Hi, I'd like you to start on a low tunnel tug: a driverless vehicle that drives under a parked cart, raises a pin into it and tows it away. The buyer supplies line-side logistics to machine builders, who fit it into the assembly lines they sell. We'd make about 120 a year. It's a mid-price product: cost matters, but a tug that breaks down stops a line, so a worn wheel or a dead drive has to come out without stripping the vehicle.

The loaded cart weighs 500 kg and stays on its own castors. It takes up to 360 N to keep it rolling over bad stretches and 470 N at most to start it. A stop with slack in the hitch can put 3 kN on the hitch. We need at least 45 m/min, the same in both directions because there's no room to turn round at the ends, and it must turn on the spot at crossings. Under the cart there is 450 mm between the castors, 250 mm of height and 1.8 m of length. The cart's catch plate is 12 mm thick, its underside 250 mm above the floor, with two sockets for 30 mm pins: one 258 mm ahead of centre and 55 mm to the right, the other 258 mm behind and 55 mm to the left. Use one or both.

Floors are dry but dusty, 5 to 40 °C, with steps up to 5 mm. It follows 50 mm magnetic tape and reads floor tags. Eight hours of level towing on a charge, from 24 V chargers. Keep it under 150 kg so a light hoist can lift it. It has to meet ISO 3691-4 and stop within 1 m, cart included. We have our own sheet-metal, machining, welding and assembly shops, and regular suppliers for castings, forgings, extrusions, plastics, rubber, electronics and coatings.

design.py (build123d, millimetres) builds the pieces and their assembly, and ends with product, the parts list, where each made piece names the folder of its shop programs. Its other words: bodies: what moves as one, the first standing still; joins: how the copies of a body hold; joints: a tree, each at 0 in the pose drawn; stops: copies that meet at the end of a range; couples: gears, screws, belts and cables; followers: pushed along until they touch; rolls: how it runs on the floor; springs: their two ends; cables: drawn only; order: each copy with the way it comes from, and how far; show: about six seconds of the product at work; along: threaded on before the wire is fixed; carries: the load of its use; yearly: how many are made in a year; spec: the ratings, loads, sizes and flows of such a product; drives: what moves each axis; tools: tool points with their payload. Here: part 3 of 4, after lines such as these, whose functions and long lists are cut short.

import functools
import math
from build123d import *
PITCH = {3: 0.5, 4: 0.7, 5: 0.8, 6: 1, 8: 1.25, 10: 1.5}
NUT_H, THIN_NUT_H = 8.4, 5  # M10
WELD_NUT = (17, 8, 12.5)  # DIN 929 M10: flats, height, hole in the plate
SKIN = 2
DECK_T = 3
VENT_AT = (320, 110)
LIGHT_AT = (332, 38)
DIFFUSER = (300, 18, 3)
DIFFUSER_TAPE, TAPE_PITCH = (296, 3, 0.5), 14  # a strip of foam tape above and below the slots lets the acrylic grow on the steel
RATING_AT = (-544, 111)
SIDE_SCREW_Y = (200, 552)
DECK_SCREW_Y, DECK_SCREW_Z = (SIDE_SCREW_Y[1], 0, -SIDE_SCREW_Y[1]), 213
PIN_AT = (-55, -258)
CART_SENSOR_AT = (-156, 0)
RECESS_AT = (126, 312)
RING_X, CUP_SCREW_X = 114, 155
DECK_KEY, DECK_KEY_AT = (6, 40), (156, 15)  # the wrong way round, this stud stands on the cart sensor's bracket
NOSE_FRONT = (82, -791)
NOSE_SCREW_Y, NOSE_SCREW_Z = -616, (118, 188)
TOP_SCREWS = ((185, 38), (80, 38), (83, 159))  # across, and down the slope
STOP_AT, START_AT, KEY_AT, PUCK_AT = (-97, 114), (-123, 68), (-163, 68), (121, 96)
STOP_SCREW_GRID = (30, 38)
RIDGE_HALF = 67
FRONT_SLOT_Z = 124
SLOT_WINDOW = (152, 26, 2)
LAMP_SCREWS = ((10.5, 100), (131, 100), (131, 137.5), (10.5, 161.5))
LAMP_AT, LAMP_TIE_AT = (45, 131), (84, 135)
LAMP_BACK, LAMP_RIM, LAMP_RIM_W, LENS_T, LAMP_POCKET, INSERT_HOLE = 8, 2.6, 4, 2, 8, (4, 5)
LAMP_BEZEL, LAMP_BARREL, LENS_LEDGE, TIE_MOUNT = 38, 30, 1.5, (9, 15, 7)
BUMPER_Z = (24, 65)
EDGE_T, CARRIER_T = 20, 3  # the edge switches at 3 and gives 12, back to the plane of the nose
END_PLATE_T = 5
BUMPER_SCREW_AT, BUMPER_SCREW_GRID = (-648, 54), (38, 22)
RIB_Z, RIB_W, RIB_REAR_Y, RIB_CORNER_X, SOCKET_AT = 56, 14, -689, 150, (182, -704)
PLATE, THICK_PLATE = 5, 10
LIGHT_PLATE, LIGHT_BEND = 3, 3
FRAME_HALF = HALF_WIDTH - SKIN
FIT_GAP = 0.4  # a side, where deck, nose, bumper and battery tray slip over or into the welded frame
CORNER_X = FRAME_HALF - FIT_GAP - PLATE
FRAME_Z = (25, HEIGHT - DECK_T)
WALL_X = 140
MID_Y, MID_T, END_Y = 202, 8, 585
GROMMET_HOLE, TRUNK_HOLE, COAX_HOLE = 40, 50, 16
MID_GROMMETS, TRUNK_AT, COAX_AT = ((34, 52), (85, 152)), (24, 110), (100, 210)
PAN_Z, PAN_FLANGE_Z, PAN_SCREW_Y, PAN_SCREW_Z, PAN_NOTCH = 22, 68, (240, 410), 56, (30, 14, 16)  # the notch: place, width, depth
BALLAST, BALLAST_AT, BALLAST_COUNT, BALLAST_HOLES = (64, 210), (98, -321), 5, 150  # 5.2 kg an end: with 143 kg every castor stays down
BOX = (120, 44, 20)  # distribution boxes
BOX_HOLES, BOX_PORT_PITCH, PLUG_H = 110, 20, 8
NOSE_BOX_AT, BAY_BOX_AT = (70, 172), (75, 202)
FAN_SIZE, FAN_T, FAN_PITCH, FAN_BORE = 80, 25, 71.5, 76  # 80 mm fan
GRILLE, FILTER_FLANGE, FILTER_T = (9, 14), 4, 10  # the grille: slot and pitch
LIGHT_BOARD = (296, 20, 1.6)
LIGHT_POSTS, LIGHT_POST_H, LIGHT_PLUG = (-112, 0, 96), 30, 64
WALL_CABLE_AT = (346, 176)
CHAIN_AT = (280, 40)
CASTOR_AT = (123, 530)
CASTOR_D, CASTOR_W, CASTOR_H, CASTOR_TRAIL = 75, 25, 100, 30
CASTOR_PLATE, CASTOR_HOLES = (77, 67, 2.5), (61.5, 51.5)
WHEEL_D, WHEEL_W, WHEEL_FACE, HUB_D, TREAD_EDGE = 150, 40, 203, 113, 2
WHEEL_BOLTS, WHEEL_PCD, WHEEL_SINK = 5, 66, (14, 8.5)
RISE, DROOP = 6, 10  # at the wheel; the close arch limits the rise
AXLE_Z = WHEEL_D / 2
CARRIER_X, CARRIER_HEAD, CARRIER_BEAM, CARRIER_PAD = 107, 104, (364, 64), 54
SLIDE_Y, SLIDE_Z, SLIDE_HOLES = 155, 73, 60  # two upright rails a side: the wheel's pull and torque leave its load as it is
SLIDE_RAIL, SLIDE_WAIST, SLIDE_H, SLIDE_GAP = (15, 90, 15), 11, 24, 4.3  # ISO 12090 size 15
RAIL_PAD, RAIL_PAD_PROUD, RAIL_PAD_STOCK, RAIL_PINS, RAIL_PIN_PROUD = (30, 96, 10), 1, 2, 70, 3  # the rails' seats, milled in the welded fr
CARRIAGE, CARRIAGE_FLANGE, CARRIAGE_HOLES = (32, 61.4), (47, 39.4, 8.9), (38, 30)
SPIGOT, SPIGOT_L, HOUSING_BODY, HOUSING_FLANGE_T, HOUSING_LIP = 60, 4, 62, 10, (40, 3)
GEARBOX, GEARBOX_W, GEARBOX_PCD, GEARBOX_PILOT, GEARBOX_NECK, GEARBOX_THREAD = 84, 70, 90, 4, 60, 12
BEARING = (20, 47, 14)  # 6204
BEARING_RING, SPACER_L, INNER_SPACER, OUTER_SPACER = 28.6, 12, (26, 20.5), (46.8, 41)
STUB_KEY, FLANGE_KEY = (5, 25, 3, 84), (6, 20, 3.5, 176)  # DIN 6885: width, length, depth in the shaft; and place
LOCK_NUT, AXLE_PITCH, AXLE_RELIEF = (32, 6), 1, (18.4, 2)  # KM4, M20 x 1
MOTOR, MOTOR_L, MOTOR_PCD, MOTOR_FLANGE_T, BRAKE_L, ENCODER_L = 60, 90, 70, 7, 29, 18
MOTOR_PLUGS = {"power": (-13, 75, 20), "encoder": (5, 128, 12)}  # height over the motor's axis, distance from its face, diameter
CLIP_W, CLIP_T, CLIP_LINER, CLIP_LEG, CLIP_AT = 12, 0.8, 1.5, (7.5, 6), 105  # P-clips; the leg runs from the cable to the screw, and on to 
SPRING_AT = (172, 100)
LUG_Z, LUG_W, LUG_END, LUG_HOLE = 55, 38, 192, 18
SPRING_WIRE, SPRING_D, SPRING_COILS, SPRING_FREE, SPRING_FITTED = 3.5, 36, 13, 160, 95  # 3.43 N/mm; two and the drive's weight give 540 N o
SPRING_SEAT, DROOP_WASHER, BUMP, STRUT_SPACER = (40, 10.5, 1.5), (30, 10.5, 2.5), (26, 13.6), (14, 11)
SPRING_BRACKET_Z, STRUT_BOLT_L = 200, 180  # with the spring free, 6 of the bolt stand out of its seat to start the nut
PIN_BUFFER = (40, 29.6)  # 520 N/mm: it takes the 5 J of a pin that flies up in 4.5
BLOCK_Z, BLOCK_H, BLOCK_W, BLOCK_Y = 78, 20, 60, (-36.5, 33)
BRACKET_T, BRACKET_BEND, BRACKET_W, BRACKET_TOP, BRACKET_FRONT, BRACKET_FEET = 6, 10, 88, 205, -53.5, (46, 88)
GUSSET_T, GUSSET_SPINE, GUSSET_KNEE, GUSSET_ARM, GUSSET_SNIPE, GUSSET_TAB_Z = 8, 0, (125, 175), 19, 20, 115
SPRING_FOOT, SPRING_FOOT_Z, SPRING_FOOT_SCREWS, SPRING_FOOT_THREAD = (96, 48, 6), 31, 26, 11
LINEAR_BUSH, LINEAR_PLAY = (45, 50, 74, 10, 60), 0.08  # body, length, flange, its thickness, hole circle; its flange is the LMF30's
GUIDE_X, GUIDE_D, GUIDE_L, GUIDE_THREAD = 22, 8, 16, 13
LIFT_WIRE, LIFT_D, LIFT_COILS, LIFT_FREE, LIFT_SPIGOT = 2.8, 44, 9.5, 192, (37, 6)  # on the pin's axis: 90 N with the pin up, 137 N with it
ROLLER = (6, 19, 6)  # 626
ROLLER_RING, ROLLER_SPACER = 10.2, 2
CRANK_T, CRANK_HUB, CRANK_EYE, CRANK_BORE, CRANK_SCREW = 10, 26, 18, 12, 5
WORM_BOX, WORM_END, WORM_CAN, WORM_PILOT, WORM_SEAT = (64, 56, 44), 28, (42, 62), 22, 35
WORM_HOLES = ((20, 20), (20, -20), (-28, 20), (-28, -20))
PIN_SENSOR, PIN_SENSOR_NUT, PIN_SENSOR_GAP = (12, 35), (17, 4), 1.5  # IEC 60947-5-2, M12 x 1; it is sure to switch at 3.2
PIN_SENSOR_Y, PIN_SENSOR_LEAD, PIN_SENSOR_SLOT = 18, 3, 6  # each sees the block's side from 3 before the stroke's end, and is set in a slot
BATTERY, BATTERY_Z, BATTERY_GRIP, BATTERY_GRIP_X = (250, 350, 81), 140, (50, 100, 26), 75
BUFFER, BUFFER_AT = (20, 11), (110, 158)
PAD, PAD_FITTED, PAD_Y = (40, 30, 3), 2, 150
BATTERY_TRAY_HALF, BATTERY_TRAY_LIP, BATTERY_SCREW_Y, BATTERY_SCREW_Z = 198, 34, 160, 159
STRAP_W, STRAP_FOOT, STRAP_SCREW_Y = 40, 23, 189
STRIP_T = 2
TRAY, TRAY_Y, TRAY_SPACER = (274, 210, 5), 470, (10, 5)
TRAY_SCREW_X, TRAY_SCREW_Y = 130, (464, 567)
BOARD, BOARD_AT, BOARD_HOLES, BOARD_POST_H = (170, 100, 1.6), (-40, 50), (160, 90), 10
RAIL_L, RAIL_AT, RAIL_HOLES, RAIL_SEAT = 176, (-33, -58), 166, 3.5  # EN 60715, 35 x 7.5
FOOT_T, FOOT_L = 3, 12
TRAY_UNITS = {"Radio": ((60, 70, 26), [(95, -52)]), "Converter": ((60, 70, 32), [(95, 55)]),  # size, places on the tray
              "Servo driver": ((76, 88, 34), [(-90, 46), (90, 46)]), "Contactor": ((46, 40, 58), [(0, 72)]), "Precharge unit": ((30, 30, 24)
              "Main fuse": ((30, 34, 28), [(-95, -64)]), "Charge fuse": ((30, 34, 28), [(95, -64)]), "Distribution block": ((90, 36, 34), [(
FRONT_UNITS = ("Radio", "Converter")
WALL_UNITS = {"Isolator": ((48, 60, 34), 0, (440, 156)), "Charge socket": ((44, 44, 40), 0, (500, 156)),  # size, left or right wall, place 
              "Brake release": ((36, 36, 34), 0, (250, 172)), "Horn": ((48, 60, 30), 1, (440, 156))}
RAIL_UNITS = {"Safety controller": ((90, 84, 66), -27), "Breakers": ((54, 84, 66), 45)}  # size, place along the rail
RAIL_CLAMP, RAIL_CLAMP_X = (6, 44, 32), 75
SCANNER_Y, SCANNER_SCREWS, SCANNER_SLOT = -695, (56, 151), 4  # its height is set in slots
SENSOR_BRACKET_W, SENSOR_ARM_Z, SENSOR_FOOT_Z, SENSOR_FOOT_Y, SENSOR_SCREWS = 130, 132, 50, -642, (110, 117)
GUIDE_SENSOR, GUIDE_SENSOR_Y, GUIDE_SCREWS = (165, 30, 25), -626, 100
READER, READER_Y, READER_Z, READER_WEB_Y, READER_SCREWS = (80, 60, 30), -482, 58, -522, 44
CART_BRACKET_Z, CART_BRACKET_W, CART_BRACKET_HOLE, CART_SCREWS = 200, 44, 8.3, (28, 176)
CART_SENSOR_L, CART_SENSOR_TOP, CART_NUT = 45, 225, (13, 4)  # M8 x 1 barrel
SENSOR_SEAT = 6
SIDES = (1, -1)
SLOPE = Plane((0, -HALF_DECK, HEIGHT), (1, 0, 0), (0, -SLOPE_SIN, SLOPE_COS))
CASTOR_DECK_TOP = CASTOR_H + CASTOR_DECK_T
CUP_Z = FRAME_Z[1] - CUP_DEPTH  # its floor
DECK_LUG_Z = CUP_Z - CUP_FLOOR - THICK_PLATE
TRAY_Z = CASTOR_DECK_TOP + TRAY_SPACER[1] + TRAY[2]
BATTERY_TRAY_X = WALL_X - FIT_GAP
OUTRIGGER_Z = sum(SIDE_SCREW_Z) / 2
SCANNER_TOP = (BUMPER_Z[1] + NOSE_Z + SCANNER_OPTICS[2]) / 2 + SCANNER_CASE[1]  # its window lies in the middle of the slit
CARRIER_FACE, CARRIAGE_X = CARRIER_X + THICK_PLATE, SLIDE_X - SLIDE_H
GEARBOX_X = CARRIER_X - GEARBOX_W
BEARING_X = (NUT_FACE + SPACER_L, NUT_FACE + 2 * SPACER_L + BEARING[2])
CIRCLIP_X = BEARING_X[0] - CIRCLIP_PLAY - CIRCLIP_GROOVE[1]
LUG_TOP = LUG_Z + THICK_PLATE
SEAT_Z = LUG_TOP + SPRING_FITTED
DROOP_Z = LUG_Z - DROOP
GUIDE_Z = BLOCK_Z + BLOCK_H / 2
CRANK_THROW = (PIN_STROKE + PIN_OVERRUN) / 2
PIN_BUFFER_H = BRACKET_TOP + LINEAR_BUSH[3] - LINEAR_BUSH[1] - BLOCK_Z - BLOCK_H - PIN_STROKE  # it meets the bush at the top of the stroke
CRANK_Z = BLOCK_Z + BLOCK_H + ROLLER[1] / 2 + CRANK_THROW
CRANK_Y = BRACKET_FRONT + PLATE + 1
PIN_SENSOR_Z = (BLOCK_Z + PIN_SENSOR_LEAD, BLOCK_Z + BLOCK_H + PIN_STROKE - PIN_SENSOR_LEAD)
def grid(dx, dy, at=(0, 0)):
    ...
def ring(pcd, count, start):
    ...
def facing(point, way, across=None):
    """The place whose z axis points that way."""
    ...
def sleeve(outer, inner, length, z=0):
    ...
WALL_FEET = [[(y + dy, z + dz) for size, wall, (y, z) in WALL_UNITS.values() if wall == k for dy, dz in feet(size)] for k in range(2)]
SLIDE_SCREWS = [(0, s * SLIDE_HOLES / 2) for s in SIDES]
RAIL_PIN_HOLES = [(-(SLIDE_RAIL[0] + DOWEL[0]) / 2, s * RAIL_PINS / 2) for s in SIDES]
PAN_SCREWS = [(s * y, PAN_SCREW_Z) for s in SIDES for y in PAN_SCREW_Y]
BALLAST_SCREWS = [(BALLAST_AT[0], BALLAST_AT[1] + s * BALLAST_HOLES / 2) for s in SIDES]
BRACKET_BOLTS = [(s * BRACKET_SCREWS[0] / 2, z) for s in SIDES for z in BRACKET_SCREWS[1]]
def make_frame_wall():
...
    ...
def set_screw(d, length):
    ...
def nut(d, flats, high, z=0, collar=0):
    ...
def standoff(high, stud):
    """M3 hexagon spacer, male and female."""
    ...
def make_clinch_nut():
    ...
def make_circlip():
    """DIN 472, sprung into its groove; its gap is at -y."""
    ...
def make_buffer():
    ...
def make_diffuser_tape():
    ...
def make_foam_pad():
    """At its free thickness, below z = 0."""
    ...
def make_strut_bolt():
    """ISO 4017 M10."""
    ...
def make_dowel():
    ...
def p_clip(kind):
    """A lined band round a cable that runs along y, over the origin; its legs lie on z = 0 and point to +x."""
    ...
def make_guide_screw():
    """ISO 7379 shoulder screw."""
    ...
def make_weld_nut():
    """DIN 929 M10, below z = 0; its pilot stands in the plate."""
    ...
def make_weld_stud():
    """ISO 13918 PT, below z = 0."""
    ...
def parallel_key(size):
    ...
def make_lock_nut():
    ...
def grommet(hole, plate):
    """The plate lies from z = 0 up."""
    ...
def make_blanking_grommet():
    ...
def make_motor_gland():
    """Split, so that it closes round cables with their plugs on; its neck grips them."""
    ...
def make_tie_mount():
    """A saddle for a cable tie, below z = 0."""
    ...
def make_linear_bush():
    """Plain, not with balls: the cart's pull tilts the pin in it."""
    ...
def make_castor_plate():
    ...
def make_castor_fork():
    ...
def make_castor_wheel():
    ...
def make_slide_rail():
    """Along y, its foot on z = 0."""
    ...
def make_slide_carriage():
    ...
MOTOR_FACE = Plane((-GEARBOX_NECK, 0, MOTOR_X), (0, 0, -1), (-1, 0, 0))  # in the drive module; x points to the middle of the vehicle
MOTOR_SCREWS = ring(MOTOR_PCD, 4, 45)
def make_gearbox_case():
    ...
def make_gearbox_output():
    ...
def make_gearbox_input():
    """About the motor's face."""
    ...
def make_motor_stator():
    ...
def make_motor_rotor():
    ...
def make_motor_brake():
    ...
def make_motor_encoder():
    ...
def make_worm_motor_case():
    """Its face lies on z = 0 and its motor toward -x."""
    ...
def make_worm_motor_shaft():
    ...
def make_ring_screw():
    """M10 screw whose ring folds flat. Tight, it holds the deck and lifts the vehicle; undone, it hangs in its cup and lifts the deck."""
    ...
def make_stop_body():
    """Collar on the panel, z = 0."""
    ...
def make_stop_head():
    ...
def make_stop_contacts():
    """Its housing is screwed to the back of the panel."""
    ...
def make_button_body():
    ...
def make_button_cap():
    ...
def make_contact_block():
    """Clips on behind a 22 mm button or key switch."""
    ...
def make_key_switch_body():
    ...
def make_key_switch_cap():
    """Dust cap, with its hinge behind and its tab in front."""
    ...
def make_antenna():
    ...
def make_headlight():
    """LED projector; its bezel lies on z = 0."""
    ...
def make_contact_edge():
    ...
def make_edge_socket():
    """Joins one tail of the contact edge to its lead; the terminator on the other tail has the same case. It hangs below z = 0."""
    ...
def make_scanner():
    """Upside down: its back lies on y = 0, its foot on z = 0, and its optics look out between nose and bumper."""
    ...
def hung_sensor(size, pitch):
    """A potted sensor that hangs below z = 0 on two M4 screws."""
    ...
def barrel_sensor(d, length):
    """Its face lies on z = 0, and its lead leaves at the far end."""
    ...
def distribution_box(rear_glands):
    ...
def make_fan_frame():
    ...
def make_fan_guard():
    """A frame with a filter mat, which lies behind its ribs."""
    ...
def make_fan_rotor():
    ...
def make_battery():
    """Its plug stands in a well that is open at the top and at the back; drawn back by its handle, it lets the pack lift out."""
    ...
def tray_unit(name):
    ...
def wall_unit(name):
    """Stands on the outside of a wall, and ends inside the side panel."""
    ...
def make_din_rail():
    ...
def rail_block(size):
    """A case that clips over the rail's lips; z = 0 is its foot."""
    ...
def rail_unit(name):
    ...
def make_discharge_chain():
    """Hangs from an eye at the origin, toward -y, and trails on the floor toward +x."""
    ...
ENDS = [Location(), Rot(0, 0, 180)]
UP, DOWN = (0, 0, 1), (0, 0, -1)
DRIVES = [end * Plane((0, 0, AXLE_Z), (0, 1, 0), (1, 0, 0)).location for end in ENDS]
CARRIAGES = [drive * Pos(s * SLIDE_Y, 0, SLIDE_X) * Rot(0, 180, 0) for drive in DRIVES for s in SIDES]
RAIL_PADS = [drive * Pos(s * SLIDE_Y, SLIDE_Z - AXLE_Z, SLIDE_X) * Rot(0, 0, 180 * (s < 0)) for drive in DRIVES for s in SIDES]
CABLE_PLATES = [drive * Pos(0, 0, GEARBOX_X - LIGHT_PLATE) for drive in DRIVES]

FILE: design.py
CLIPS = {kind: [plate * facing((-CLIP_AT, high, 0), DOWN, (0, high, 0)) for plate in CABLE_PLATES] for kind, (high, _, _) in MOTOR_PLUGS.items()}
PINS = [end * Pos(*PIN_AT) for end in ENDS]
CRANKS = [pin * facing((0, CRANK_Y, CRANK_Z), (0, 1, 0), DOWN) for pin in PINS]
WORMS = [pin * facing((0, BRACKET_FRONT, CRANK_Z), (0, 1, 0), UP) for pin in PINS]
PIN_SENSORS = [pin * facing((BLOCK_W / 2 + PIN_SENSOR_GAP, PIN_SENSOR_Y, z), (-1, 0, 0), UP) for pin in PINS for z in PIN_SENSOR_Z]
PIN_SENSOR_NUTS = [BLOCK_W / 2 + PIN_SENSOR_GAP - x for x in (BRACKET_W / 2 - GUSSET_T, BRACKET_W / 2 + PIN_SENSOR_NUT[1])]  # along the sensor
BLOCK_BACKS = [pin * facing((0, BLOCK_Y[1], 0), (0, 1, 0), (-1, 0, 0)) for pin in PINS]
MOTORS = [drive * MOTOR_FACE.location for drive in DRIVES]
SPRINGS = [end * Pos(SPRING_AT[0], s * SPRING_AT[1]) for end in ENDS for s in SIDES]
CASTORS = [Pos(x, y, CASTOR_H) for x, y in grid(2 * CASTOR_AT[0], 2 * CASTOR_AT[1])]
CUPS = [Pos(x, y) * Rot(0, 0, 180 * (x < 0)) for x, y in grid(2 * RECESS_AT[0], 2 * RECESS_AT[1])]
RINGS = [cup * Pos(RING_X - RECESS_AT[0], 0) for cup in CUPS]
PANELS = [end * Plane.YZ.offset(FRAME_HALF).location for end in ENDS]
WALLS = [end * Plane.YZ.offset(WALL_X + PLATE).location for end in ENDS]  # their outer faces
LIGHTS = [wall * Pos(s * LIGHT_AT[0], LIGHT_AT[1]) * Rot(0, 0, 180 * (s < 0)) for wall in WALLS for s in SIDES]
FANS = [wall * Pos(-VENT_AT[0], VENT_AT[1]) for wall in WALLS]
CHAINS = [wall * Pos(*CHAIN_AT) for wall in WALLS]
PAN_NUTS = [end * Plane.YZ.offset(WALL_X - FIT_GAP - SKIN).location * Pos(*p) for end in ENDS for p in PAN_SCREWS]
MIDS = [end * Plane.XZ.offset(MID_Y).location for end in ENDS]
FACES = [end * Plane.XZ.offset(END_Y).location for end in ENDS]
GLAND = MIDS[1] * Pos(*MID_GROMMETS[0])
BAY_BOXES = [mid * Pos(*BAY_BOX_AT, MID_T) for mid in MIDS]
NOSE_BOXES = [face * Pos(*NOSE_BOX_AT, PLATE) for face in FACES]
TOPS = [end * SLOPE.location for end in ENDS]
STOPS, STARTS, KEYS, PUCKS = ([top * Pos(*on_slope(at)) for top in TOPS] for at in (STOP_AT, START_AT, KEY_AT, PUCK_AT))
HOUSINGS = {s: [end * plane.location * Pos(0, 0, -SKIN) for end in ENDS] for s, plane in LAMP_FACETS.items()}
LAMP_SPOTS = [(HOUSINGS[s][k], s) for k in range(2) for s in SIDES]
LAMPS = [housing * Pos(s * LAMP_AT[0], LAMP_AT[1], LAMP_RIM - LAMP_POCKET) for housing, s in LAMP_SPOTS]
LAMP_TIES = [housing * Pos(s * LAMP_TIE_AT[0], LAMP_TIE_AT[1]) for housing, s in LAMP_SPOTS]
FLANKS = [(end * facing((s * FRAME_HALF, 0, 0), (s, 0, 0), (0, s, 0)), s) for end in ENDS for s in SIDES]  # the inner faces of nose and bumper
SOCKETS = [end * Pos(s * SOCKET_AT[0], SOCKET_AT[1], RIB_Z) for end in ENDS for s in SIDES]
FRONT_TRAY, REAR_TRAY = Pos(0, -TRAY_Y, TRAY_Z), Pos(0, TRAY_Y, TRAY_Z)
CONTROL = FRONT_TRAY * Pos(*BOARD_AT, BOARD_POST_H)
UNITS = {name: [(FRONT_TRAY if name in FRONT_UNITS else REAR_TRAY) * Pos(*p) for p in places] for name, (_, places) in TRAY_UNITS.items()}
UNITS |= {name: [FRONT_TRAY * Pos(RAIL_AT[0] + x, RAIL_AT[1], RAIL_SEAT)] for name, (_, x) in RAIL_UNITS.items()}
UNITS |= {name: [WALLS[k] * Pos(*spot)] for name, (_, k, spot) in WALL_UNITS.items()}
FLIP = Rot(180, 0, 0)
LIPS = [end * Plane.YZ.offset(BATTERY_TRAY_X - LIGHT_PLATE).location for end in ENDS]  # the battery tray's inner faces
TRAY_POSTS = [end * Pos(s * TRAY_SCREW_X, -y, CASTOR_DECK_TOP) for end in ENDS for s in SIDES for y in TRAY_SCREW_Y]

if __name__ == "__main__":
    wall, middle, end_bulkhead, castor_deck, corner, outrigger, shelf = make_frame_wall(), make_middle_bulkhead(), make_end_bulkhead(), make_castor_deck(), make_corner_plate(), make_outrigger(), make_nose_shelf()
    once = functools.cache(lambda make, *sizes: make(*sizes))
    assembly = Compound(children=[
        *[p * Pos(0, 0, -PLATE) * wall for p in WALLS],  # Frame wall
        *[p * middle for p in MIDS],  # Middle bulkhead
        *[p * end_bulkhead for p in FACES],  # End bulkhead
        *[p * Pos(0, 0, CASTOR_H) * castor_deck for p in ENDS],  # Castor deck
        *[p * Plane.YZ.offset(x).location * corner for p in ENDS for x in (CORNER_X, -CORNER_X - PLATE)],  # Corner plate
        *[p * Pos(0, s * SIDE_SCREW_Y[0], OUTRIGGER_Z) * Rot(180 * (s < 0), 0, 0) * outrigger for p in ENDS for s in SIDES],  # Outrigger
        *[p * once(make_rail_pad) for p in RAIL_PADS],  # Rail pad
        *[p * Pos(*at, -RAIL_PIN_PROUD) * once(make_dowel) for p in RAIL_PADS for at in RAIL_PIN_HOLES],  # Rail pin
        *[p * Pos(0, 0, DECK_SCREW_Z) * once(make_skirt_lug) for p in ENDS],  # Skirt lug
        *[p * Pos(0, 0, -SKIN - PLATE) * shelf for p in TOPS],  # Nose shelf
        *[p * Pos(0, 0, SPRING_BRACKET_Z) * once(make_spring_bracket) for p in SPRINGS],  # Spring bracket
        *[p * Pos(0, 0, DECK_LUG_Z) * once(make_deck_lug) for p in RINGS],  # Deck lug
        *[p * Pos(0, 0, DECK_LUG_Z) * once(make_weld_nut) for p in RINGS],  # Weld nut
        *[p * Pos(*MID_GROMMETS[1]) * grommet(GROMMET_HOLE, MID_T) for p in MIDS],  # Bulkhead grommet
        MIDS[0] * Pos(*MID_GROMMETS[0]) * make_blanking_grommet(),  # Blanking grommet-1
        GLAND * make_motor_gland(),  # Motor gland-1
        *[p * Pos(*TRUNK_AT) * grommet(TRUNK_HOLE, MID_T) for p in MIDS],  # Trunk grommet
        *[p * Pos(*COAX_AT) * grommet(COAX_HOLE, PLATE) for p in FACES],  # Coax grommet
        *[p * Pos(s * WALL_CABLE_AT[0], WALL_CABLE_AT[1], -PLATE) * grommet(GROMMET_HOLE, PLATE) for p in WALLS for s in SIDES],  # Wall grommet
        *[p * once(make_belly_pan) for p in ENDS],  # Belly pan
        *[p * FLIP * once(make_clinch_nut) for p in PAN_NUTS],  # Pan nut
        *[p * Pos(*at) * cap_screw(6, 12) for p in WALLS for at in PAN_SCREWS],  # Pan screw
        *[p * Pos(*BALLAST_AT, PAN_Z + SKIN + n * THICK_PLATE) * once(make_ballast_plate) for p in ENDS for n in range(BALLAST_COUNT)],  # Ballast plate
        *[p * Pos(*at, PAN_Z) * FLIP * button_screw(6, 60) for p in ENDS for at in BALLAST_SCREWS],  # Ballast screw
        *[p * Pos(*at, PAN_Z + SKIN + BALLAST_COUNT * THICK_PLATE) * nut(6, 10, 5.2) for p in ENDS for at in BALLAST_SCREWS],  # Ballast nut

        *[p * once(make_castor_plate) for p in CASTORS],  # Castor plate
        *[p * once(make_castor_fork) for p in CASTORS],  # Castor fork
        *[p * once(make_castor_wheel) for p in CASTORS],  # Castor wheel
        *[p * Pos(*at, -CASTOR_PLATE[2]) * FLIP * cap_screw(8, 12) for p in CASTORS for at in grid(*CASTOR_HOLES)],  # Castor screw

        *[p * Pos(0, 0, CARRIER_X) * once(make_drive_carrier) for p in DRIVES],  # Drive carrier
        *[p * Pos(0, 0, LUG_Z) * once(make_spring_lug) for p in SPRINGS],  # Spring lug
        *[p * Pos(0, SLIDE_Z - AXLE_Z) * once(make_slide_rail) for p in CARRIAGES],  # Slide rail
        *[p * once(make_slide_carriage) for p in CARRIAGES],  # Slide carriage
        *[p * Pos(*at, CARRIER_X) * FLIP * cap_screw(5, 16) for p in DRIVES for at in CARRIAGE_SCREWS],  # Carriage screw
        *[p * Pos(*at, RAIL_PAD[2]) * cap_screw(5, 16) for p in RAIL_PADS for at in SLIDE_SCREWS],  # Slide screw
        *[p * once(make_bearing_housing) for p in DRIVES],  # Bearing housing
        *[p * Pos(0, 0, x) * once(sleeve, BEARING[1], BEARING_RING + 0.1, BEARING[2]) for p in DRIVES for x in BEARING_X],  # Wheel bearing outer
        *[p * Pos(0, 0, x) * once(sleeve, BEARING_RING, BEARING[0], BEARING[2]) for p in DRIVES for x in BEARING_X],  # Wheel bearing inner
        *[p * Pos(0, 0, BEARING_X[0] + BEARING[2]) * once(make_outer_spacer) for p in DRIVES],  # Outer spacer
        *[p * Pos(0, 0, x - SPACER_L) * once(make_inner_spacer) for p in DRIVES for x in BEARING_X],  # Inner spacer
        *[p * Pos(0, 0, CIRCLIP_X) * once(make_circlip) for p in DRIVES],  # Bearing circlip
        *[p * once(make_axle) for p in DRIVES],  # Axle
        *[p * once(make_wheel_flange) for p in DRIVES],  # Wheel flange

        *[p * KEY_SEATS[FLANGE_KEY] * once(parallel_key, FLANGE_KEY) for p in DRIVES],  # Flange key
        *[p * Pos(0, 0, CARRIER_X) * once(make_lock_nut) for p in DRIVES],  # Axle lock nut
        *[p * KEY_SEATS[STUB_KEY] * once(parallel_key, STUB_KEY) for p in DRIVES],  # Axle key
        *[p * once(make_gearbox_case) for p in DRIVES],  # Gearbox case
        *[p * once(make_gearbox_output) for p in DRIVES],  # Gearbox output
        *[p * once(make_gearbox_input) for p in MOTORS],  # Gearbox pinion
        *[p * Pos(*at, CARRIER_FACE + HOUSING_FLANGE_T) * cap_screw(6, 30) for p in DRIVES for at in GEARBOX_BOLTS],  # Gearbox screw
        *[p * once(make_motor_stator) for p in MOTORS],  # Motor stator
        *[p * once(make_motor_rotor) for p in MOTORS],  # Motor rotor
        *[p * once(make_motor_brake) for p in MOTORS],  # Motor brake
        *[p * once(make_motor_encoder) for p in MOTORS],  # Motor encoder
        *[p * Pos(*at, MOTOR_FLANGE_T) * cap_screw(5, 16) for p in MOTORS for at in MOTOR_SCREWS],  # Motor screw
        *[p * once(make_cable_plate) for p in CABLE_PLATES],  # Cable plate
        *[p * Pos(*at) * FLIP * button_screw(6, 12) for p in CABLE_PLATES for at in CABLE_PLATE_BOLTS],  # Cable plate screw
        *[p * once(p_clip, "power") for p in CLIPS["power"]],  # Motor cable clip
        *[p * once(p_clip, "encoder") for p in CLIPS["encoder"]],  # Encoder cable clip
        *[p * Pos(*at, -2 * CLIP_T) * FLIP * button_screw(5, 6) for p in CABLE_PLATES for at in CLIP_SCREWS.values()],  # Clip screw
        *[p * once(make_wheel_hub) for p in DRIVES],  # Wheel hub
        *[p * once(make_wheel_tread) for p in DRIVES],  # Wheel tread
        *[p * Pos(*at, WHEEL_FACE - WHEEL_SINK[1]) * cap_screw(8, 16) for p in DRIVES for at in WHEEL_SCREWS],  # Wheel screw
        *[p * Pos(0, 0, LUG_TOP) * once(make_suspension_spring) for p in SPRINGS],  # Suspension spring
        *[p * Pos(0, 0, LUG_TOP + RISE) * once(sleeve, *BUMP, SPRING_FITTED - RISE) for p in SPRINGS],  # Bump stop
        *[p * Pos(0, 0, DROOP_Z) * once(make_strut_spacer) for p in SPRINGS],  # Strut spacer
        *[p * Pos(0, 0, SEAT_Z) * once(sleeve, *SPRING_SEAT) for p in SPRINGS],  # Spring seat
        *[p * Pos(0, 0, SEAT_Z + SPRING_SEAT[2]) * nut(10, 16, NUT_H) for p in SPRINGS],  # Preload nut
        *[p * Pos(0, 0, DROOP_Z - DROOP_WASHER[2]) * FLIP * once(make_strut_bolt) for p in SPRINGS],  # Spring rod
        *[p * Pos(0, 0, SPRING_BRACKET_Z + THICK_PLATE) * nut(10, 16, NUT_H) for p in SPRINGS],  # Rod nut
        *[p * Pos(0, 0, SPRING_BRACKET_Z - THIN_NUT_H) * nut(10, 16, THIN_NUT_H) for p in SPRINGS],  # Rod jam nut
        *[p * Pos(0, 0, DROOP_Z - DROOP_WASHER[2]) * once(sleeve, *DROOP_WASHER) for p in SPRINGS],  # Droop washer

        *[p * once(make_pin_bracket) for p in PINS],  # Pin bracket
        *[p * FRONT_LEG.location * once(make_motor_plate) for p in PINS],  # Motor plate
        *[p * Plane.YZ.offset(s * GUSSET_X - GUSSET_T / 2).location * once(make_pin_gusset) for p in PINS for s in SIDES],  # Pin gusset
        *[p * BACK_LEG.location * Pos(*at) * cap_screw(8, 16) for p in PINS for at in BRACKET_BOLTS],  # Pin bracket screw
        *[p * Pos(0, 0, BRACKET_TOP) * once(make_linear_bush) for p in PINS],  # Linear bush
        *[p * Pos(*at, BRACKET_TOP + LINEAR_BUSH[3] - 6.1) * cap_screw(6, 10) for p in PINS for at in ring(LINEAR_BUSH[4], 4, 45)],  # Bush screw
        *[p * Pos(0, 0, BLOCK_Z + BLOCK_H) * once(make_tow_pin) for p in PINS],  # Tow pin
        *[p * Pos(0, 0, BLOCK_Z) * once(make_pin_block) for p in PINS],  # Pin block
        *[p * Pos(0, 0, z) * once(make_spring_spigot) for p in PINS for z in (BLOCK_Z - LIFT_SPIGOT[1], SPRING_FOOT_Z)],  # Spring spigot
        *[p * Pos(0, 0, BLOCK_Z - LIFT_SPIGOT[1]) * FLIP * cap_screw(8, 20) for p in PINS],  # Pin screw
        *[p * Pos(0, 0, BLOCK_Z + BLOCK_H) * once(sleeve, *PIN_BUFFER, PIN_BUFFER_H) for p in PINS],  # Pin buffer
        *[p * Pos(s * GUIDE_X, GUIDE_Z) * once(make_guide_screw) for p in BLOCK_BACKS for s in SIDES],  # Guide screw
        *[p * Pos(0, 0, SPRING_FOOT_Z) * once(make_lift_spring) for p in PINS],  # Lift spring
        *[p * Pos(0, 0, SPRING_FOOT_Z - SPRING_FOOT[2]) * once(make_spring_foot) for p in PINS],  # Spring foot
        *[p * Pos(0, 0, SPRING_FOOT_Z + LIFT_SPIGOT[1]) * cap_screw(8, 12) for p in PINS],  # Spigot screw
        *[p * Pos(*at, SPRING_FOOT_Z - SPRING_FOOT[2]) * FLIP * sunk_screw(5, 16) for p in PINS for at in FOOT_SCREWS],  # Spring foot screw
        *[p * once(make_worm_motor_case) for p in WORMS],  # Pin motor
        *[p * once(make_worm_motor_shaft) for p in WORMS],  # Pin motor shaft
        *[p * Pos(*at, -WORM_SEAT) * FLIP * cap_screw(5, 40) for p in WORMS for at in WORM_HOLES],  # Pin motor screw
        *[p * once(make_crank) for p in CRANKS],  # Crank
        *[p * facing((-CRANK_BORE / 2 - 6, 0, CRANK_T / 2), (-1, 0, 0)) * set_screw(CRANK_SCREW, 6) for p in CRANKS],  # Crank set screw
        *[p * Pos(CRANK_THROW, 0, CRANK_T) * once(sleeve, 10, 6.2, ROLLER_SPACER) for p in CRANKS],  # Roller spacer
        *[p * Pos(CRANK_THROW, 0, CRANK_T + ROLLER_SPACER) * once(sleeve, ROLLER_RING, ROLLER[0], ROLLER[2]) for p in CRANKS],  # Roller inner
        *[p * Pos(CRANK_THROW, 0, CRANK_T + ROLLER_SPACER) * once(sleeve, ROLLER[1], ROLLER_RING + 0.1, ROLLER[2]) for p in CRANKS],  # Roller outer
        *[p * Pos(CRANK_THROW, 0, CRANK_T + ROLLER_SPACER + ROLLER[2]) * cap_screw(6, 16) for p in CRANKS],  # Roller screw
        *[p * once(barrel_sensor, *PIN_SENSOR) for p in PIN_SENSORS],  # Pin sensor
        *[p * Pos(0, 0, z) * nut(PIN_SENSOR[0], *PIN_SENSOR_NUT) for p in PIN_SENSORS for z in PIN_SENSOR_NUTS],  # Pin sensor nut

        Pos(0, 0, BATTERY_Z) * make_battery_tray(),  # Battery tray-1
        *[p * Pos(s * BATTERY_SCREW_Y, BATTERY_SCREW_Z) * FLIP * once(make_clinch_nut) for p in LIPS for s in SIDES],  # Lip nut
        *[Pos(0, s * STRAP_SCREW_Y, BATTERY_Z - LIGHT_PLATE) * FLIP * once(make_clinch_nut) for s in SIDES],  # Strap nut
        *[p * Pos(s * BUFFER_AT[0], BUFFER_AT[1]) * once(make_buffer) for p in LIPS for s in SIDES],  # Battery buffer
        *[p * Pos(s * BATTERY_SCREW_Y, BATTERY_SCREW_Z) * cap_screw(6, 16) for p in WALLS for s in SIDES],  # Battery tray screw
        Pos(0, 0, BATTERY_Z) * make_battery(),  # Battery-1
        Pos(0, 0, BATTERY_Z) * make_battery_strap(),  # Battery strap-1
        *[Pos(0, s * PAD_Y, BATTERY_Z + BATTERY[2] + PAD_FITTED) * once(make_foam_pad) for s in SIDES],  # Battery pad
        *[Pos(0, s * STRAP_SCREW_Y, BATTERY_Z + STRIP_T) * cap_screw(6, 10) for s in SIDES],  # Strap screw
        FRONT_TRAY * make_control_tray(),  # Control tray-1
        REAR_TRAY * make_power_tray(),  # Power tray-1
        *[p * once(sleeve, TRAY_SPACER[0], 5.3, TRAY_SPACER[1]) for p in TRAY_POSTS],  # Tray spacer
        *[p * Pos(0, 0, TRAY_Z - CASTOR_DECK_TOP) * cap_screw(5, 16) for p in TRAY_POSTS],  # Tray screw
        CONTROL * make_control_board(),  # Control board-1
        *[CONTROL * Pos(*at, -BOARD_POST_H) * standoff(BOARD_POST_H, 6) for at in BOARD_SCREWS],  # Board post
        *[CONTROL * Pos(*at, BOARD[2]) * cap_screw(3, 6) for at in BOARD_SCREWS],  # Board screw
        FRONT_TRAY * Pos(*RAIL_AT) * make_din_rail(),  # Mounting rail-1
        *[FRONT_TRAY * Pos(*at, 1) * cap_screw(4, 6) for at in RAIL_SCREWS],  # Rail screw
        UNITS["Safety controller"][0] * rail_unit("Safety controller"),  # Safety controller-1
        UNITS["Breakers"][0] * rail_unit("Breakers"),  # Breakers-1
        *[FRONT_TRAY * Pos(RAIL_AT[0] + s * RAIL_CLAMP_X, RAIL_AT[1], RAIL_SEAT) * once(rail_block, RAIL_CLAMP) for s in SIDES],  # Rail clamp
        UNITS["Radio"][0] * tray_unit("Radio"),  # Radio-1
        UNITS["Converter"][0] * tray_unit("Converter"),  # Converter-1
        *[p * once(tray_unit, "Servo driver") for p in UNITS["Servo driver"]],  # Servo driver
        UNITS["Contactor"][0] * tray_unit("Contactor"),  # Contactor-1
        UNITS["Precharge unit"][0] * tray_unit("Precharge unit"),  # Precharge unit-1
        UNITS["Main fuse"][0] * tray_unit("Main fuse"),  # Main fuse-1
        UNITS["Charge fuse"][0] * tray_unit("Charge fuse"),  # Charge fuse-1
        UNITS["Distribution block"][0] * tray_unit("Distribution block"),  # Distribution block-1
        UNITS["Brake chopper"][0] * tray_unit("Brake chopper"),  # Brake chopper-1
        UNITS["Isolator"][0] * wall_unit("Isolator"),  # Isolator-1
        UNITS["Charge socket"][0] * wall_unit("Charge socket"),  # Charge socket-1
        UNITS["Brake release"][0] * wall_unit("Brake release"),  # Brake release-1
        UNITS["Horn"][0] * wall_unit("Horn"),  # Horn-1
        *[p * Pos(*at, FOOT_T) * cap_screw(4, 8) for p, spots in zip(WALLS, WALL_FEET) for at in spots],  # Wall unit screw
        *[FRONT_TRAY * Pos(*at, FOOT_T) * cap_screw(4, 8) for at in FRONT_FEET],  # Control unit screw
        *[REAR_TRAY * Pos(*at, FOOT_T) * cap_screw(4, 8) for at in REAR_FEET],  # Power unit screw
        *[p * distribution_box(False) for p in BAY_BOXES],  # Bay box
        *[p * distribution_box(True) for p in NOSE_BOXES],  # Nose box
        *[p * Pos(s * BOX_HOLES / 2, 0, BOX[2]) * cap_screw(4, 25) for boxes in zip(BAY_BOXES, NOSE_BOXES) for p in boxes for s in SIDES],  # Box screw
        *[p * once(make_fan_frame) for p in FANS],  # Fan frame
        *[p * once(make_fan_rotor) for p in FANS],  # Fan rotor
        *[p * Pos(0, 0, FAN_T) * once(make_fan_guard) for p in FANS],  # Fan guard
        *[p * Pos(*at, FAN_T + FILTER_FLANGE) * cap_screw(4, 35) for p in FANS for at in grid(FAN_PITCH, FAN_PITCH)],  # Fan screw
        *[p * Pos(y, 0) * standoff(LIGHT_POST_H, PLATE) for p in LIGHTS for y in LIGHT_POSTS],  # Light post
        *[p * Pos(0, 0, LIGHT_POST_H) * once(make_light_board) for p in LIGHTS],  # Light board
        *[p * Pos(y, 0, LIGHT_POST_H + LIGHT_BOARD[2]) * cap_screw(3, 6) for p in LIGHTS for y in LIGHT_POSTS],  # Light screw
        *[p * once(make_discharge_chain) for p in CHAINS],  # Discharge chain
        *[p * Pos(0, 0, 1.5) * cap_screw(5, 6) for p in CHAINS],  # Chain screw

        *[p * once(make_sensor_bracket) for p in ENDS],  # Sensor bracket
        *[p * Pos(s * SENSOR_SCREWS[0] / 2, SENSOR_SCREWS[1], PLATE + LIGHT_PLATE) * cap_screw(5, 8) for p in FACES for s in SIDES],  # Sensor bracket screw
        *[p * Pos(0, SCANNER_Y, SCANNER_TOP) * once(make_scanner) for p in ENDS],  # Laser scanner
        *[p * facing((s * SCANNER_SCREWS[0] / 2, SCANNER_Y + LIGHT_PLATE, SCANNER_SCREWS[1]), (0, 1, 0)) * cap_screw(5, 10) for p in ENDS for s in SIDES],  # Scanner screw
        *[p * Pos(0, GUIDE_SENSOR_Y, SENSOR_FOOT_Z) * once(hung_sensor, GUIDE_SENSOR, GUIDE_SCREWS) for p in ENDS],  # Guide sensor
        *[p * Pos(s * GUIDE_SCREWS / 2, GUIDE_SENSOR_Y, SENSOR_FOOT_Z - SENSOR_SEAT) * FLIP * cap_screw(4, 16) for p in ENDS for s in SIDES],  # Guide sensor screw
        *[p * Pos(s * GUIDE_SCREWS / 2, GUIDE_SENSOR_Y, SENSOR_FOOT_Z + LIGHT_PLATE) * nut(4, 7, 3.2, 0, 1.8) for p in ENDS for s in SIDES],  # Guide sensor nut
        make_reader_bracket(),  # Reader bracket-1
        *[Pos(s * READER_SCREWS / 2, READER_WEB_Y - 22, CASTOR_H - LIGHT_PLATE) * FLIP * cap_screw(5, 10) for s in SIDES],  # Reader bracket screw
        Pos(0, READER_Y, READER_Z) * hung_sensor(READER, READER_SCREWS),  # Tag reader-1
        *[Pos(s * READER_SCREWS / 2, READER_Y, READER_Z - SENSOR_SEAT) * FLIP * cap_screw(4, 16) for s in SIDES],  # Reader screw
        *[Pos(s * READER_SCREWS / 2, READER_Y, READER_Z + LIGHT_PLATE) * nut(4, 7, 3.2, 0, 1.8) for s in SIDES],  # Reader nut
        make_cart_sensor_bracket(),  # Cart sensor bracket-1
        *[WALLS[1] * Pos(s * CART_SCREWS[0] / 2, CART_SCREWS[1], STRIP_T) * cap_screw(4, 6) for s in SIDES],  # Cart bracket screw
        Pos(*CART_SENSOR_AT, CART_SENSOR_TOP) * barrel_sensor(8, CART_SENSOR_L),  # Cart sensor-1
        *[Pos(*CART_SENSOR_AT, z) * Rot(0, 0, 90) * nut(8, *CART_NUT) for z in (CART_BRACKET_Z, CART_BRACKET_Z - STRIP_T - CART_NUT[1])],  # Cart sensor nut

        *[p * once(make_nose_skirt) for p in ENDS],  # Nose skirt
        *[p * once(make_nose_top) for p in TOPS],  # Nose top
        *[p * once(make_ridge) for p in ENDS],  # Ridge
        *[p * Plane.YZ.offset(x).location * once(make_ridge_cheek) for p in ENDS for x in (RIDGE_HALF - SKIN, -RIDGE_HALF)],  # Ridge cheek
        *[p * Pos(s * x, -down) * button_screw(4, 8) for p in TOPS for x, down in TOP_SCREWS for s in SIDES],  # Nose top screw
        *[p * Pos(s * NOSE_SCREW_Y, z, SKIN) * sunk_screw(3, 8) for p, s in FLANKS for z in NOSE_SCREW_Z],  # Nose side screw
        *[p * facet(2).location * Pos(NOSE_FRONT[0], FRONT_SLOT_Z, -SKIN - SLOT_WINDOW[2]) * once(make_slot_window) for p in ENDS],  # Slot window
        *[p * once(make_right_headlight_housing) for p in HOUSINGS[1]],  # Right headlight housing
        *[p * once(make_left_headlight_housing) for p in HOUSINGS[-1]],  # Left headlight housing
        *[p * Pos(0, 0, LAMP_RIM - LENS_T / 2) * Rot(0, 180 * (s < 0), 0) * Pos(0, 0, -LENS_T / 2) * once(make_headlight_lens) for p, s in LAMP_SPOTS],  # Headlight lens
        *[p * Pos(s * u, z) * once(sleeve, 4, 3, 4, -4) for p, s in LAMP_SPOTS for u, z in LAMP_SCREWS],  # Headlight insert
        *[p * Pos(s * u, z, SKIN) * sunk_screw(3, 6) for p, s in LAMP_SPOTS for u, z in LAMP_SCREWS],  # Headlight screw
        *[p * once(make_headlight) for p in LAMPS],  # Headlight
        *[p * Pos(0, 0, LAMP_POCKET - LAMP_RIM - LAMP_BACK) * nut(LAMP_BARREL, 36, 4, -4) for p in LAMPS],  # Headlight nut
        *[p * Pos(0, 0, -LAMP_BACK) * once(make_tie_mount) for p in LAMP_TIES],  # Tie mount
        *[p * Pos(0, 0, LAMP_RIM - LAMP_POCKET) * button_screw(3, 6) for p in LAMP_TIES],  # Tie screw
        *[p * once(make_stop_body) for p in STOPS],  # Stop button collar
        *[p * once(make_stop_head) for p in STOPS],  # Stop button head
        *[p * once(make_stop_contacts) for p in STOPS],  # Stop button contacts
        *[p * Pos(*at) * button_screw(3, 8) for p in STOPS for at in grid(*STOP_SCREW_GRID)],  # Stop button screw
        *[p * once(make_button_body) for p in STARTS],  # Start button bezel
        *[p * once(make_button_cap) for p in STARTS],  # Start button cap
        *[p * once(make_key_switch_body) for p in KEYS],  # Key switch
        *[p * once(make_key_switch_cap) for p in KEYS],  # Key switch cap
        *[p * nut(22, 25, 5, -SKIN - 5) for pair in zip(STARTS, KEYS) for p in pair],  # Control nut
        *[p * once(make_contact_block) for p in STARTS],  # Start button contacts
        *[p * once(make_contact_block) for p in KEYS],  # Key switch contacts
        *[p * once(make_antenna) for p in PUCKS],  # Antenna
        *[p * nut(16, 22, 5, -SKIN - 5) for p in PUCKS],  # Antenna nut

        *[p * Pos(0, 0, BUMPER_Z[0]) * once(make_bumper_carrier) for p in ENDS],  # Bumper carrier
        *[p * once(make_left_bumper_plate) for p, s in FLANKS if s > 0],  # Left bumper plate
        *[p * once(make_right_bumper_plate) for p, s in FLANKS if s < 0],  # Right bumper plate
        *[p * Pos(0, 0, RIB_Z) * once(make_bumper_rib) for p in ENDS],  # Bumper rib
        *[p * Pos(0, 0, BUMPER_Z[0]) * once(make_contact_edge) for p in ENDS],  # Contact edge
        *[p * once(make_edge_socket) for p in SOCKETS[::2]],  # Edge socket
        *[p * once(make_edge_socket) for p in SOCKETS[1::2]],  # Edge terminator
        *[p * Pos(0, 0, CARRIER_T) * button_screw(6, 16) for p in SOCKETS],  # Edge socket screw
        *[p * Pos(s * y, z, END_PLATE_T) * sunk_screw(5, 10) for p, s in FLANKS for y, z in grid(*BUMPER_SCREW_GRID, BUMPER_SCREW_AT)],  # Bumper screw

        PANELS[0] * make_left_side_panel(),  # Left side panel-1
        PANELS[1] * make_right_side_panel(),  # Right side panel-1
        *[p * Pos(s * LIGHT_AT[0], LIGHT_AT[1] + k * TAPE_PITCH / 2, 0) * once(make_diffuser_tape) for p in PANELS for s in SIDES for k in SIDES],  # Diffuser tape
        *[p * Pos(s * LIGHT_AT[0], LIGHT_AT[1], -DIFFUSER[2] - DIFFUSER_TAPE[2]) * once(make_light_diffuser) for p in PANELS for s in SIDES],  # Light diffuser
        PANELS[1] * Pos(-RATING_AT[0], RATING_AT[1], SKIN) * make_rating_plate(),  # Rating plate-1
        *[p * Pos(*at, SKIN) * button_screw(5, 8) for p in PANELS for at in SIDE_BUTTON_SCREWS],  # Side screw
        *[p * Pos(*at, SKIN) * sunk_screw(3, 8) for p in PANELS for at in SIDE_SUNK_SCREWS],  # Side corner screw
        make_deck(),  # Deck-1
        *[p * Pos(0, 0, FRAME_Z[1]) * once(make_deck_cup) for p in CUPS],  # Deck cup
        Pos(*DECK_KEY_AT, FRAME_Z[1]) * make_weld_stud(),  # Deck key-1
        *[p * Pos(CUP_SCREW_X - RECESS_AT[0], 0, CUP_Z) * button_screw(4, 10) for p in CUPS],  # Cup screw
        *[p * Pos(0, 0, CUP_Z) * once(make_ring_screw) for p in RINGS],  # Ring screw
        *[p * Pos(y, DECK_SCREW_Z, DECK_T) * sunk_screw(3, 8) for p in PANELS for y in DECK_SCREW_Y],  # Deck screw
    ])


# ======== The product

END_NAMES, SIDE_NAMES = ("front", "rear"), ("left", "right")
PANEL_NAMES = ("Left side panel-1", "Right side panel-1")
LOW_GROMMETS = ("Blanking grommet-1", "Motor gland-1")
PAN_OF_NUT = [int(p.position.Y > 0) for p in PAN_NUTS]
CASTOR_NAMES = ("rear left", "front left", "rear right", "front right")


def of(k, *names):
    """The copies that belong to the k-th end, side or corner; a name may come with its count there."""
    pairs = [n if isinstance(n, tuple) else (n, 1) for n in names]
    return [f"{name}-{k * count + i + 1}" for name, count in pairs for i in range(count)]


def at(place, *point):
    return [round(v, 2) for v in (place * Pos(*point)).position]


def way(place, *direction):
    return [round(v, 4) for v in (place * Pos(*direction)).position - place.position]


def made(name, material, finish, *threads):
    return {name: {"folder": name.lower().replace(" ", "_"), "material": material, "finish": finish, **({"threads": list(threads)} if threads else {})}}


def unit(sold_as, material, finish, grams, *threads, **more):
    return {"bought": sold_as, "material": material, "finish": finish, "grams": grams, **({"threads": list(threads)} if threads else {}), **more}


def thread(d, start, end, male=False, pitch=None):
    return {"male": male, "d": d, "pitch": pitch or PITCH[d], "from": list(start), "to": list(end)}


def standard(sold_as, *names, **more):
    return {name: {"bought": sold_as, **more} for name in names}


ORANGE, BLACK, FRAME_GREY, ZINC = "#f57a05 paint", "#161414 paint", "#262626 paint", "zinc steel"
S235, DC01, GALVANISED, ALUMINIUM = "mild steel S235", "steel DC01", "galvanised steel DX51D", "aluminium 5052-H32"
S355, C45, SHAFT_STEEL, HUB_ALLOY = "structural steel S355", "steel C45", "hardened shaft steel", "aluminium 6061-T6"
BRIGHT = {"finish": "stainless steel"}
CASTOR = "swivel castor for powered vehicles, sealed ball bearings in swivel and wheel, bolted axle, polyurethane wheel 75 x 25, plate 77 x 67, 120 kg"
SLIDE_NAME = "profile rail slide size 15, 90 long, tapped M5 from below, with sealed flanged ball carriage, 11 kN, 100 N m"
GEARBOX_NAME = "right-angle hypoid gearbox 25:1, 30 N m, 60 N m peak, hollow shaft 17, for a 60 mm servo flange"
MOTOR_NAME = "brushless servo motor 24 V 400 W, 3000 rpm, 1.27 N m, IP65, with 1.3 N m spring brake and 1000-line encoder"
WORM_NAME = "worm gear motor with park switch and flying lead, 24 V, 1.2 A, 20 rpm, 6 N m, 12 N m at 2.4 A, 12 mm keyed shaft"
STOP_NAME = "emergency stop button 22 mm, 44 mm head, twist release, 2 NC"
START_NAME = "22 mm push button with low metal bezel, momentary, 2 NO"
KEY_NAME = "panel key switch 22 mm, 2 positions, 2 NO, with dust cap"
FAN_NAME = "axial fan 80 x 80 x 25, 24 V, 2.4 W, 64 m3/h"
PANEL_THREAD = thread(22, (0, 0, -1), (0, 0, -14), True, 1.5)

pieces = {}
for name in ("Frame wall", "Middle bulkhead", "End bulkhead", "Castor deck", "Corner plate", "Outrigger", "Rail pad", "Skirt lug", "Nose shelf", "Spring bracket", "Deck lug"):
    pieces |= made(name, S235, FRAME_GREY)
for name in ("Deck", "Left side panel", "Right side panel", "Nose skirt", "Nose top", "Ridge", "Ridge cheek"):
    pieces |= made(name, DC01, ORANGE)
for name in ("Bumper carrier", "Left bumper plate", "Right bumper plate", "Bumper rib"):
    pieces |= made(name, S235, BLACK)
for name in ("Drive carrier", "Spring lug", "Motor plate", "Pin gusset", "Spring foot", "Spring spigot", "Strut spacer", "Cable plate", "Ballast plate"):
    pieces |= made(name, S235, ZINC)
for name in ("Bearing housing", "Axle", "Wheel flange", "Inner spacer", "Outer spacer", "Pin block"):
    pieces |= made(name, C45, "blackened steel")
for name in ("Battery tray", "Battery strap", "Cart sensor bracket"):
    pieces |= made(name, GALVANISED, ZINC)
for name in ("Control tray", "Power tray", "Belly pan"):
    pieces |= made(name, ALUMINIUM, "aluminium")
for name in ("Sensor bracket", "Reader bracket"):
    pieces |= made(name, ALUMINIUM, "black anodised aluminium")
for name in ("Right headlight housing", "Left headlight housing"):
    pieces |= made(name, "ASA", "black plastic")
for name in ("Suspension spring", "Lift spring"):
    pieces |= made(name, "spring steel", "steel")
pieces |= {
    **made("Deck cup", S235, ORANGE), **made("Rating plate", ALUMINIUM, "aluminium"), **made("Crank", S235, "blackened steel"), **made("Pin bracket", S355, ZINC),
    **made("Wheel hub", HUB_ALLOY, "aluminium"), **made("Wheel tread", "rubber", "#6e1418 rubber"),
    **made("Tow pin", SHAFT_STEEL, "ground steel"), **made("Headlight lens", "acrylic", "clear"), **made("Slot window", "acrylic", "#1c1414 plastic"), **made("Light diffuser", "acrylic", "#eaffd0 plastic"),

    **made("Control board", "FR4", "green"), **made("Light board", "FR4", "white"),
    "Wall grommet": unit("rubber grommet for a 40 mm hole, 40 x 34, 5 mm panel", "rubber", "black rubber", 8), "Bulkhead grommet": unit("rubber grommet for a 40 mm hole, 40 x 34, 8 mm panel", "rubber", "black rubber", 9),
    "Trunk grommet": unit("rubber grommet for a 50 mm hole, 50 x 44, 8 mm panel", "rubber", "black rubber", 12), "Coax grommet": unit("rubber grommet for a 16 mm hole, 16 x 10, 5 mm panel", "rubber", "black rubber", 2),
    "Blanking grommet": unit("blind rubber grommet for a 40 mm hole, 8 mm panel", "rubber", "black rubber", 12),
    "Motor gland": unit("split strain-relief grommet for a 40 mm hole, 8 mm panel, that grips two cables of 13 and two of 6", "rubber", "black rubber", 24),
    "Motor cable clip": unit("cushioned steel loop clip for a 13 mm cable, one M5 screw", "steel", ZINC, 7), "Encoder cable clip": unit("cushioned steel loop clip for a 6 mm cable, one M5 screw", "steel", ZINC, 5),
    "Weld nut": unit("hexagon weld nut DIN 929 M10", "steel", FRAME_GREY, 10, thread(10, (0, 0, 0), (0, 0, -WELD_NUT[1]))), "Deck key": unit("weld stud M6 x 40, ISO 13918 PT", "steel", ORANGE, 8),
    "Castor plate": unit(CASTOR, ZINC, ZINC, 160), "Castor fork": unit(CASTOR, ZINC, ZINC, 210), "Castor wheel": unit(CASTOR, "rubber", "#3a3a3a rubber", 130),
    "Slide rail": unit(SLIDE_NAME, "steel", "steel", 130, *[thread(5, (0, s * SLIDE_HOLES / 2, 0), (0, s * SLIDE_HOLES / 2, 8)) for s in SIDES]),
    "Slide carriage": unit(SLIDE_NAME, "steel", "steel", 170, *[thread(5, (*p, SLIDE_H), (*p, SLIDE_H - CARRIAGE_FLANGE[2])) for p in grid(*CARRIAGE_HOLES)]),
    "Spring seat": unit("penny washer M10 x 40 x 1.5", "steel", ZINC, 14), "Droop washer": unit("large washer ISO 7093 M10, 30 x 2.5", "steel", ZINC, 12),
    "Axle lock nut": unit("bearing lock nut KM4, M20 x 1, self-locking", "steel", "steel", 19, thread(20, (0, 0, 0), (0, 0, LOCK_NUT[1]), pitch=1)),
    "Bearing circlip": unit("bore circlip DIN 472 47 x 1.75, groove 49.5 x 1.85", "spring steel", "blackened steel", 6.5, flexible=True),
    "Axle key": unit("parallel key DIN 6885 A 5 x 5 x 25", "steel C45", "steel", 5), "Flange key": unit("parallel key DIN 6885 A 6 x 6 x 20", "steel C45", "steel", 5),
    "Gearbox case": unit(GEARBOX_NAME, "aluminium", "aluminium", 1500, *[thread(5, at(MOTOR_FACE.location, *p, 0), at(MOTOR_FACE.location, *p, -12)) for p in MOTOR_SCREWS],
                         *[thread(6, (*p, face), (*p, face + s * GEARBOX_THREAD)) for face, s in ((CARRIER_X, -1), (GEARBOX_X, 1)) for p in GEARBOX_BOLTS]),
    "Gearbox output": unit(GEARBOX_NAME, "steel", "steel", 510), "Gearbox pinion": unit(GEARBOX_NAME, "steel", "steel", 75),
    "Motor stator": unit(MOTOR_NAME, "aluminium", "black paint", 1050), "Motor rotor": unit(MOTOR_NAME, "steel", "steel", 420),
    "Motor brake": unit(MOTOR_NAME, "steel", ZINC, 310), "Motor encoder": unit(MOTOR_NAME, "pa6", "black plastic", 70),
    "Bump stop": unit("urethane rubber tube 26 x 13.6, 90 Shore A, cut to length", "rubber", "black rubber", 40), "Pin buffer": unit("urethane rubber tube 40 x 29.6, 90 Shore A, cut to length", "rubber", "black rubber", 11),
    "Linear bush": unit("round-flanged plain linear bush 30 x 45 x 50, bronze with graphite plugs", "bronze", "bronze", 540),
    "Guide screw": unit("shoulder screw 8 x 16, M6, ISO 7379, 12.9", "alloy steel 12.9", "blackened steel", 14, thread(6, (0, 0, 0), (0, 0, -11), True)),
    "Pin motor": unit(WORM_NAME, "zinc alloy", "zinc alloy", 950), "Pin motor shaft": unit(WORM_NAME, "steel", "steel", 55),
    "Roller spacer": unit("steel spacer sleeve M6 x 2, 10 outside", "steel", ZINC, 0.8), "Tray spacer": unit("steel spacer sleeve M5 x 5, 10 outside", "steel", ZINC, 2.2),
    "Pin sensor": unit("inductive proximity sensor 24 V, PNP, flush, 4 mm range, M12 x 1 barrel, 35 long, with flying lead", "brass", "nickel", 20, thread(PIN_SENSOR[0], (0, 0, 0), (0, 0, -PIN_SENSOR[1]), True, 1)),
    "Pin sensor nut": unit("panel nut M12 x 1", "brass", "nickel", 4, thread(PIN_SENSOR[0], (0, 0, 0), (0, 0, PIN_SENSOR_NUT[1]), pitch=1)),
    "Battery": unit("LiFePO4 battery 24 V 60 Ah with protection board, thermistor, internal 80 A fuse, and keyed touch-proof socket with its plug", "steel", "#23406e paint", 15000),
    "Diffuser tape": unit("double-sided acrylic foam tape 3 x 0.5, cut to 296", "foam", "white foam", 0.3),
    "Battery pad": unit("self-adhesive EPDM foam pad 40 x 30 x 3", "foam", "black foam", 0.6),
    "Board post": unit("hexagon standoff M3 x 10, male and female", "brass", "brass", 2, thread(3, (0, 0, 0), (0, 0, -6), True), thread(3, (0, 0, BOARD_POST_H), (0, 0, BOARD_POST_H - 7))),
    "Light post": unit("hexagon standoff M3 x 30, male and female", "brass", "brass", 7, thread(3, (0, 0, 0), (0, 0, -PLATE), True), thread(3, (0, 0, LIGHT_POST_H), (0, 0, LIGHT_POST_H - 7))),
    "Mounting rail": unit("top-hat rail EN 60715 35 x 7.5, 176 long", "steel", ZINC, 62), "Rail clamp": unit("end bracket for a 35 mm rail, rail clip", "pa6", "grey plastic", 8),
    "Safety controller": unit("modular safety controller 24 V 6 W: 20 PNP inputs, two 8.2 kilohm edge inputs, two encoder inputs, 12 PNP outputs with delay, a 6 A safety relay output, monitored manual reset, rail clip", "pa6", "yellow plastic", 520),
    "Breakers": unit("three circuit breakers 24 V DC, 10 A, 6 A and 4 A, rail clip", "pa6", "light grey plastic", 330),
    "Converter": unit("DC converter 24 V to 24 V, 180 W, common minus", "aluminium", "aluminium", 260),
    "Radio": unit("WLAN serial client 24 V 3 W, two antennas", "aluminium", "dark grey paint", 180), "Horn": unit("electronic horn 24 V 2 W", "abs", "black plastic", 90),
    "Servo driver": unit("servo driver 24 V, 25 A, 30 A peak, separate logic supply, CAN, encoder output, brake output with release input, safe stop 1 and torque off", "aluminium", "black anodised aluminium", 380),
    "Brake chopper": unit("brake chopper for a 24 V bus, clamps at 31 V, with 2 ohm resistor, 480 W for 3 s, 30 W steady", "aluminium", "black anodised aluminium", 150),
    "Contactor": unit("DC contactor 100 A, coil 24 V 3 W, mirror contact", "pa6", "black plastic", 330), "Precharge unit": unit("precharge relay 24 V with 10 ohm resistor", "pa6", "black plastic", 60),
    "Main fuse": unit("covered fuse holder with MIDI fuse 60 A", "pa6", "black plastic", 50), "Charge fuse": unit("covered fuse holder with MIDI fuse 40 A", "pa6", "black plastic", 50),
    "Distribution block": unit("covered two-pole distribution block 100 A, with ways fused at 10 A and 3 A", "pa6", "grey plastic", 200), "Isolator": unit("surface-mounted battery isolator switch 100 A", "pa6", "red plastic", 190),
    "Charge socket": unit("surface-mounted two-pole battery charge socket 50 A, keyed, touch-proof, with pilot contact and spring flap", "pc", "grey plastic", 130),
    "Brake release": unit("surface-mounted rotary switch 24 V 6 A, 2 NO and 2 NC", "pa6", "yellow plastic", 70),
    "Bay box": unit("terminal box with 9 keyed M12 connector sockets, their plugs, and a gland for its 12-core lead", "pbt", "dark grey plastic", 220),
    "Nose box": unit("terminal box with 10 keyed M12 connector sockets, their plugs, and two rear glands for its 8-core and 16-core leads", "pbt", "dark grey plastic", 240),
    "Fan frame": unit(FAN_NAME, "pbt", "black plastic", 44), "Fan rotor": unit(FAN_NAME, "pbt", "black plastic", 30), "Fan guard": unit("finger guard with G3 filter mat, size 80", "pa6", "black plastic", 25),
    "Tie mount": unit("cable tie mount, tapped M3", "pa6", "black plastic", 1, thread(3, (0, 0, 0), (0, 0, -4))),
    "Discharge chain": unit("static discharge chain with eye", "stainless steel 304", "stainless steel", 3),
    "Laser scanner": unit("safety laser scanner 24 V 6 W, 270 degrees, 5 m, four field sets chosen by two complementary input pairs", "aluminium", "black paint", 800, *[thread(5, (s * SCANNER_SCREWS[0] / 2, 0, SCANNER_SCREWS[1] - SCANNER_TOP), (s * SCANNER_SCREWS[0] / 2, -9, SCANNER_SCREWS[1] - SCANNER_TOP)) for s in SIDES]),
    "Guide sensor": unit("magnetic guide sensor 165 x 30 x 25, 24 V 1 W, CAN", "abs", "black plastic", 250), "Tag reader": unit("RFID floor tag reader 24 V 2 W, CAN", "abs", "black plastic", 180),
    "Cart sensor": unit("retro-reflective light sensor 24 V, M8 x 1 barrel, 45 long", "brass", "black plastic", 12, thread(8, (0, 0, 0), (0, 0, -CART_SENSOR_L), True, 1)),
    "Cart sensor nut": unit("panel nut M8 x 1", "brass", "nickel", 3, thread(8, (0, 0, 0), (0, 0, CART_NUT[1]), pitch=1)),
    "Headlight": unit("LED projector lamp 24 V 3 W, M30", "aluminium", "chrome", 45, thread(LAMP_BARREL, (0, 0, 0), (0, 0, -24), True, 1.5)),
    "Headlight nut": unit("panel nut M30 x 1.5", "pa6", "black plastic", 2, thread(LAMP_BARREL, (0, 0, 0), (0, 0, -4), pitch=1.5)),
    "Stop button collar": unit(STOP_NAME, "pa6", "black plastic", 10), "Stop button head": unit(STOP_NAME, "pa6", "#e0182d plastic", 20),
    "Stop button contacts": unit(STOP_NAME, "pa6", "grey plastic", 45, *[thread(3, (*p, -SKIN), (*p, -SKIN - 7)) for p in grid(*STOP_SCREW_GRID)]),
    "Start button bezel": unit(START_NAME, "zinc alloy", "chrome", 20, PANEL_THREAD), "Start button cap": unit(START_NAME, "pc", "#1f8fc0 plastic", 2.5), "Start button contacts": unit(START_NAME, "pa6", "grey plastic", 25),
    "Key switch": unit(KEY_NAME, "zinc alloy", "chrome", 36, PANEL_THREAD), "Key switch cap": unit(KEY_NAME, "pa6", "black plastic", 6), "Key switch contacts": unit(KEY_NAME, "pa6", "grey plastic", 25),
    "Control nut": unit("panel nut M22 x 1.5", "pa6", "grey plastic", 3, thread(22, (0, 0, -SKIN), (0, 0, -SKIN - 5), pitch=1.5)),
    "Antenna": unit("WLAN puck antenna 70 x 20, M16 stud", "asa", "#2a2426 plastic", 85, thread(16, (0, 0, 0), (0, 0, -14), True, 1.5)),
    "Antenna nut": unit("panel nut M16 x 1.5", "brass", "nickel", 8, thread(16, (0, 0, -SKIN), (0, 0, -SKIN - 5), pitch=1.5)),
    "Contact edge": unit("pressure-sensitive safety edge 41 x 20, switches at 3 mm, 12 mm of travel, self-adhesive, cut to length", "rubber EPDM", "black rubber", 260),
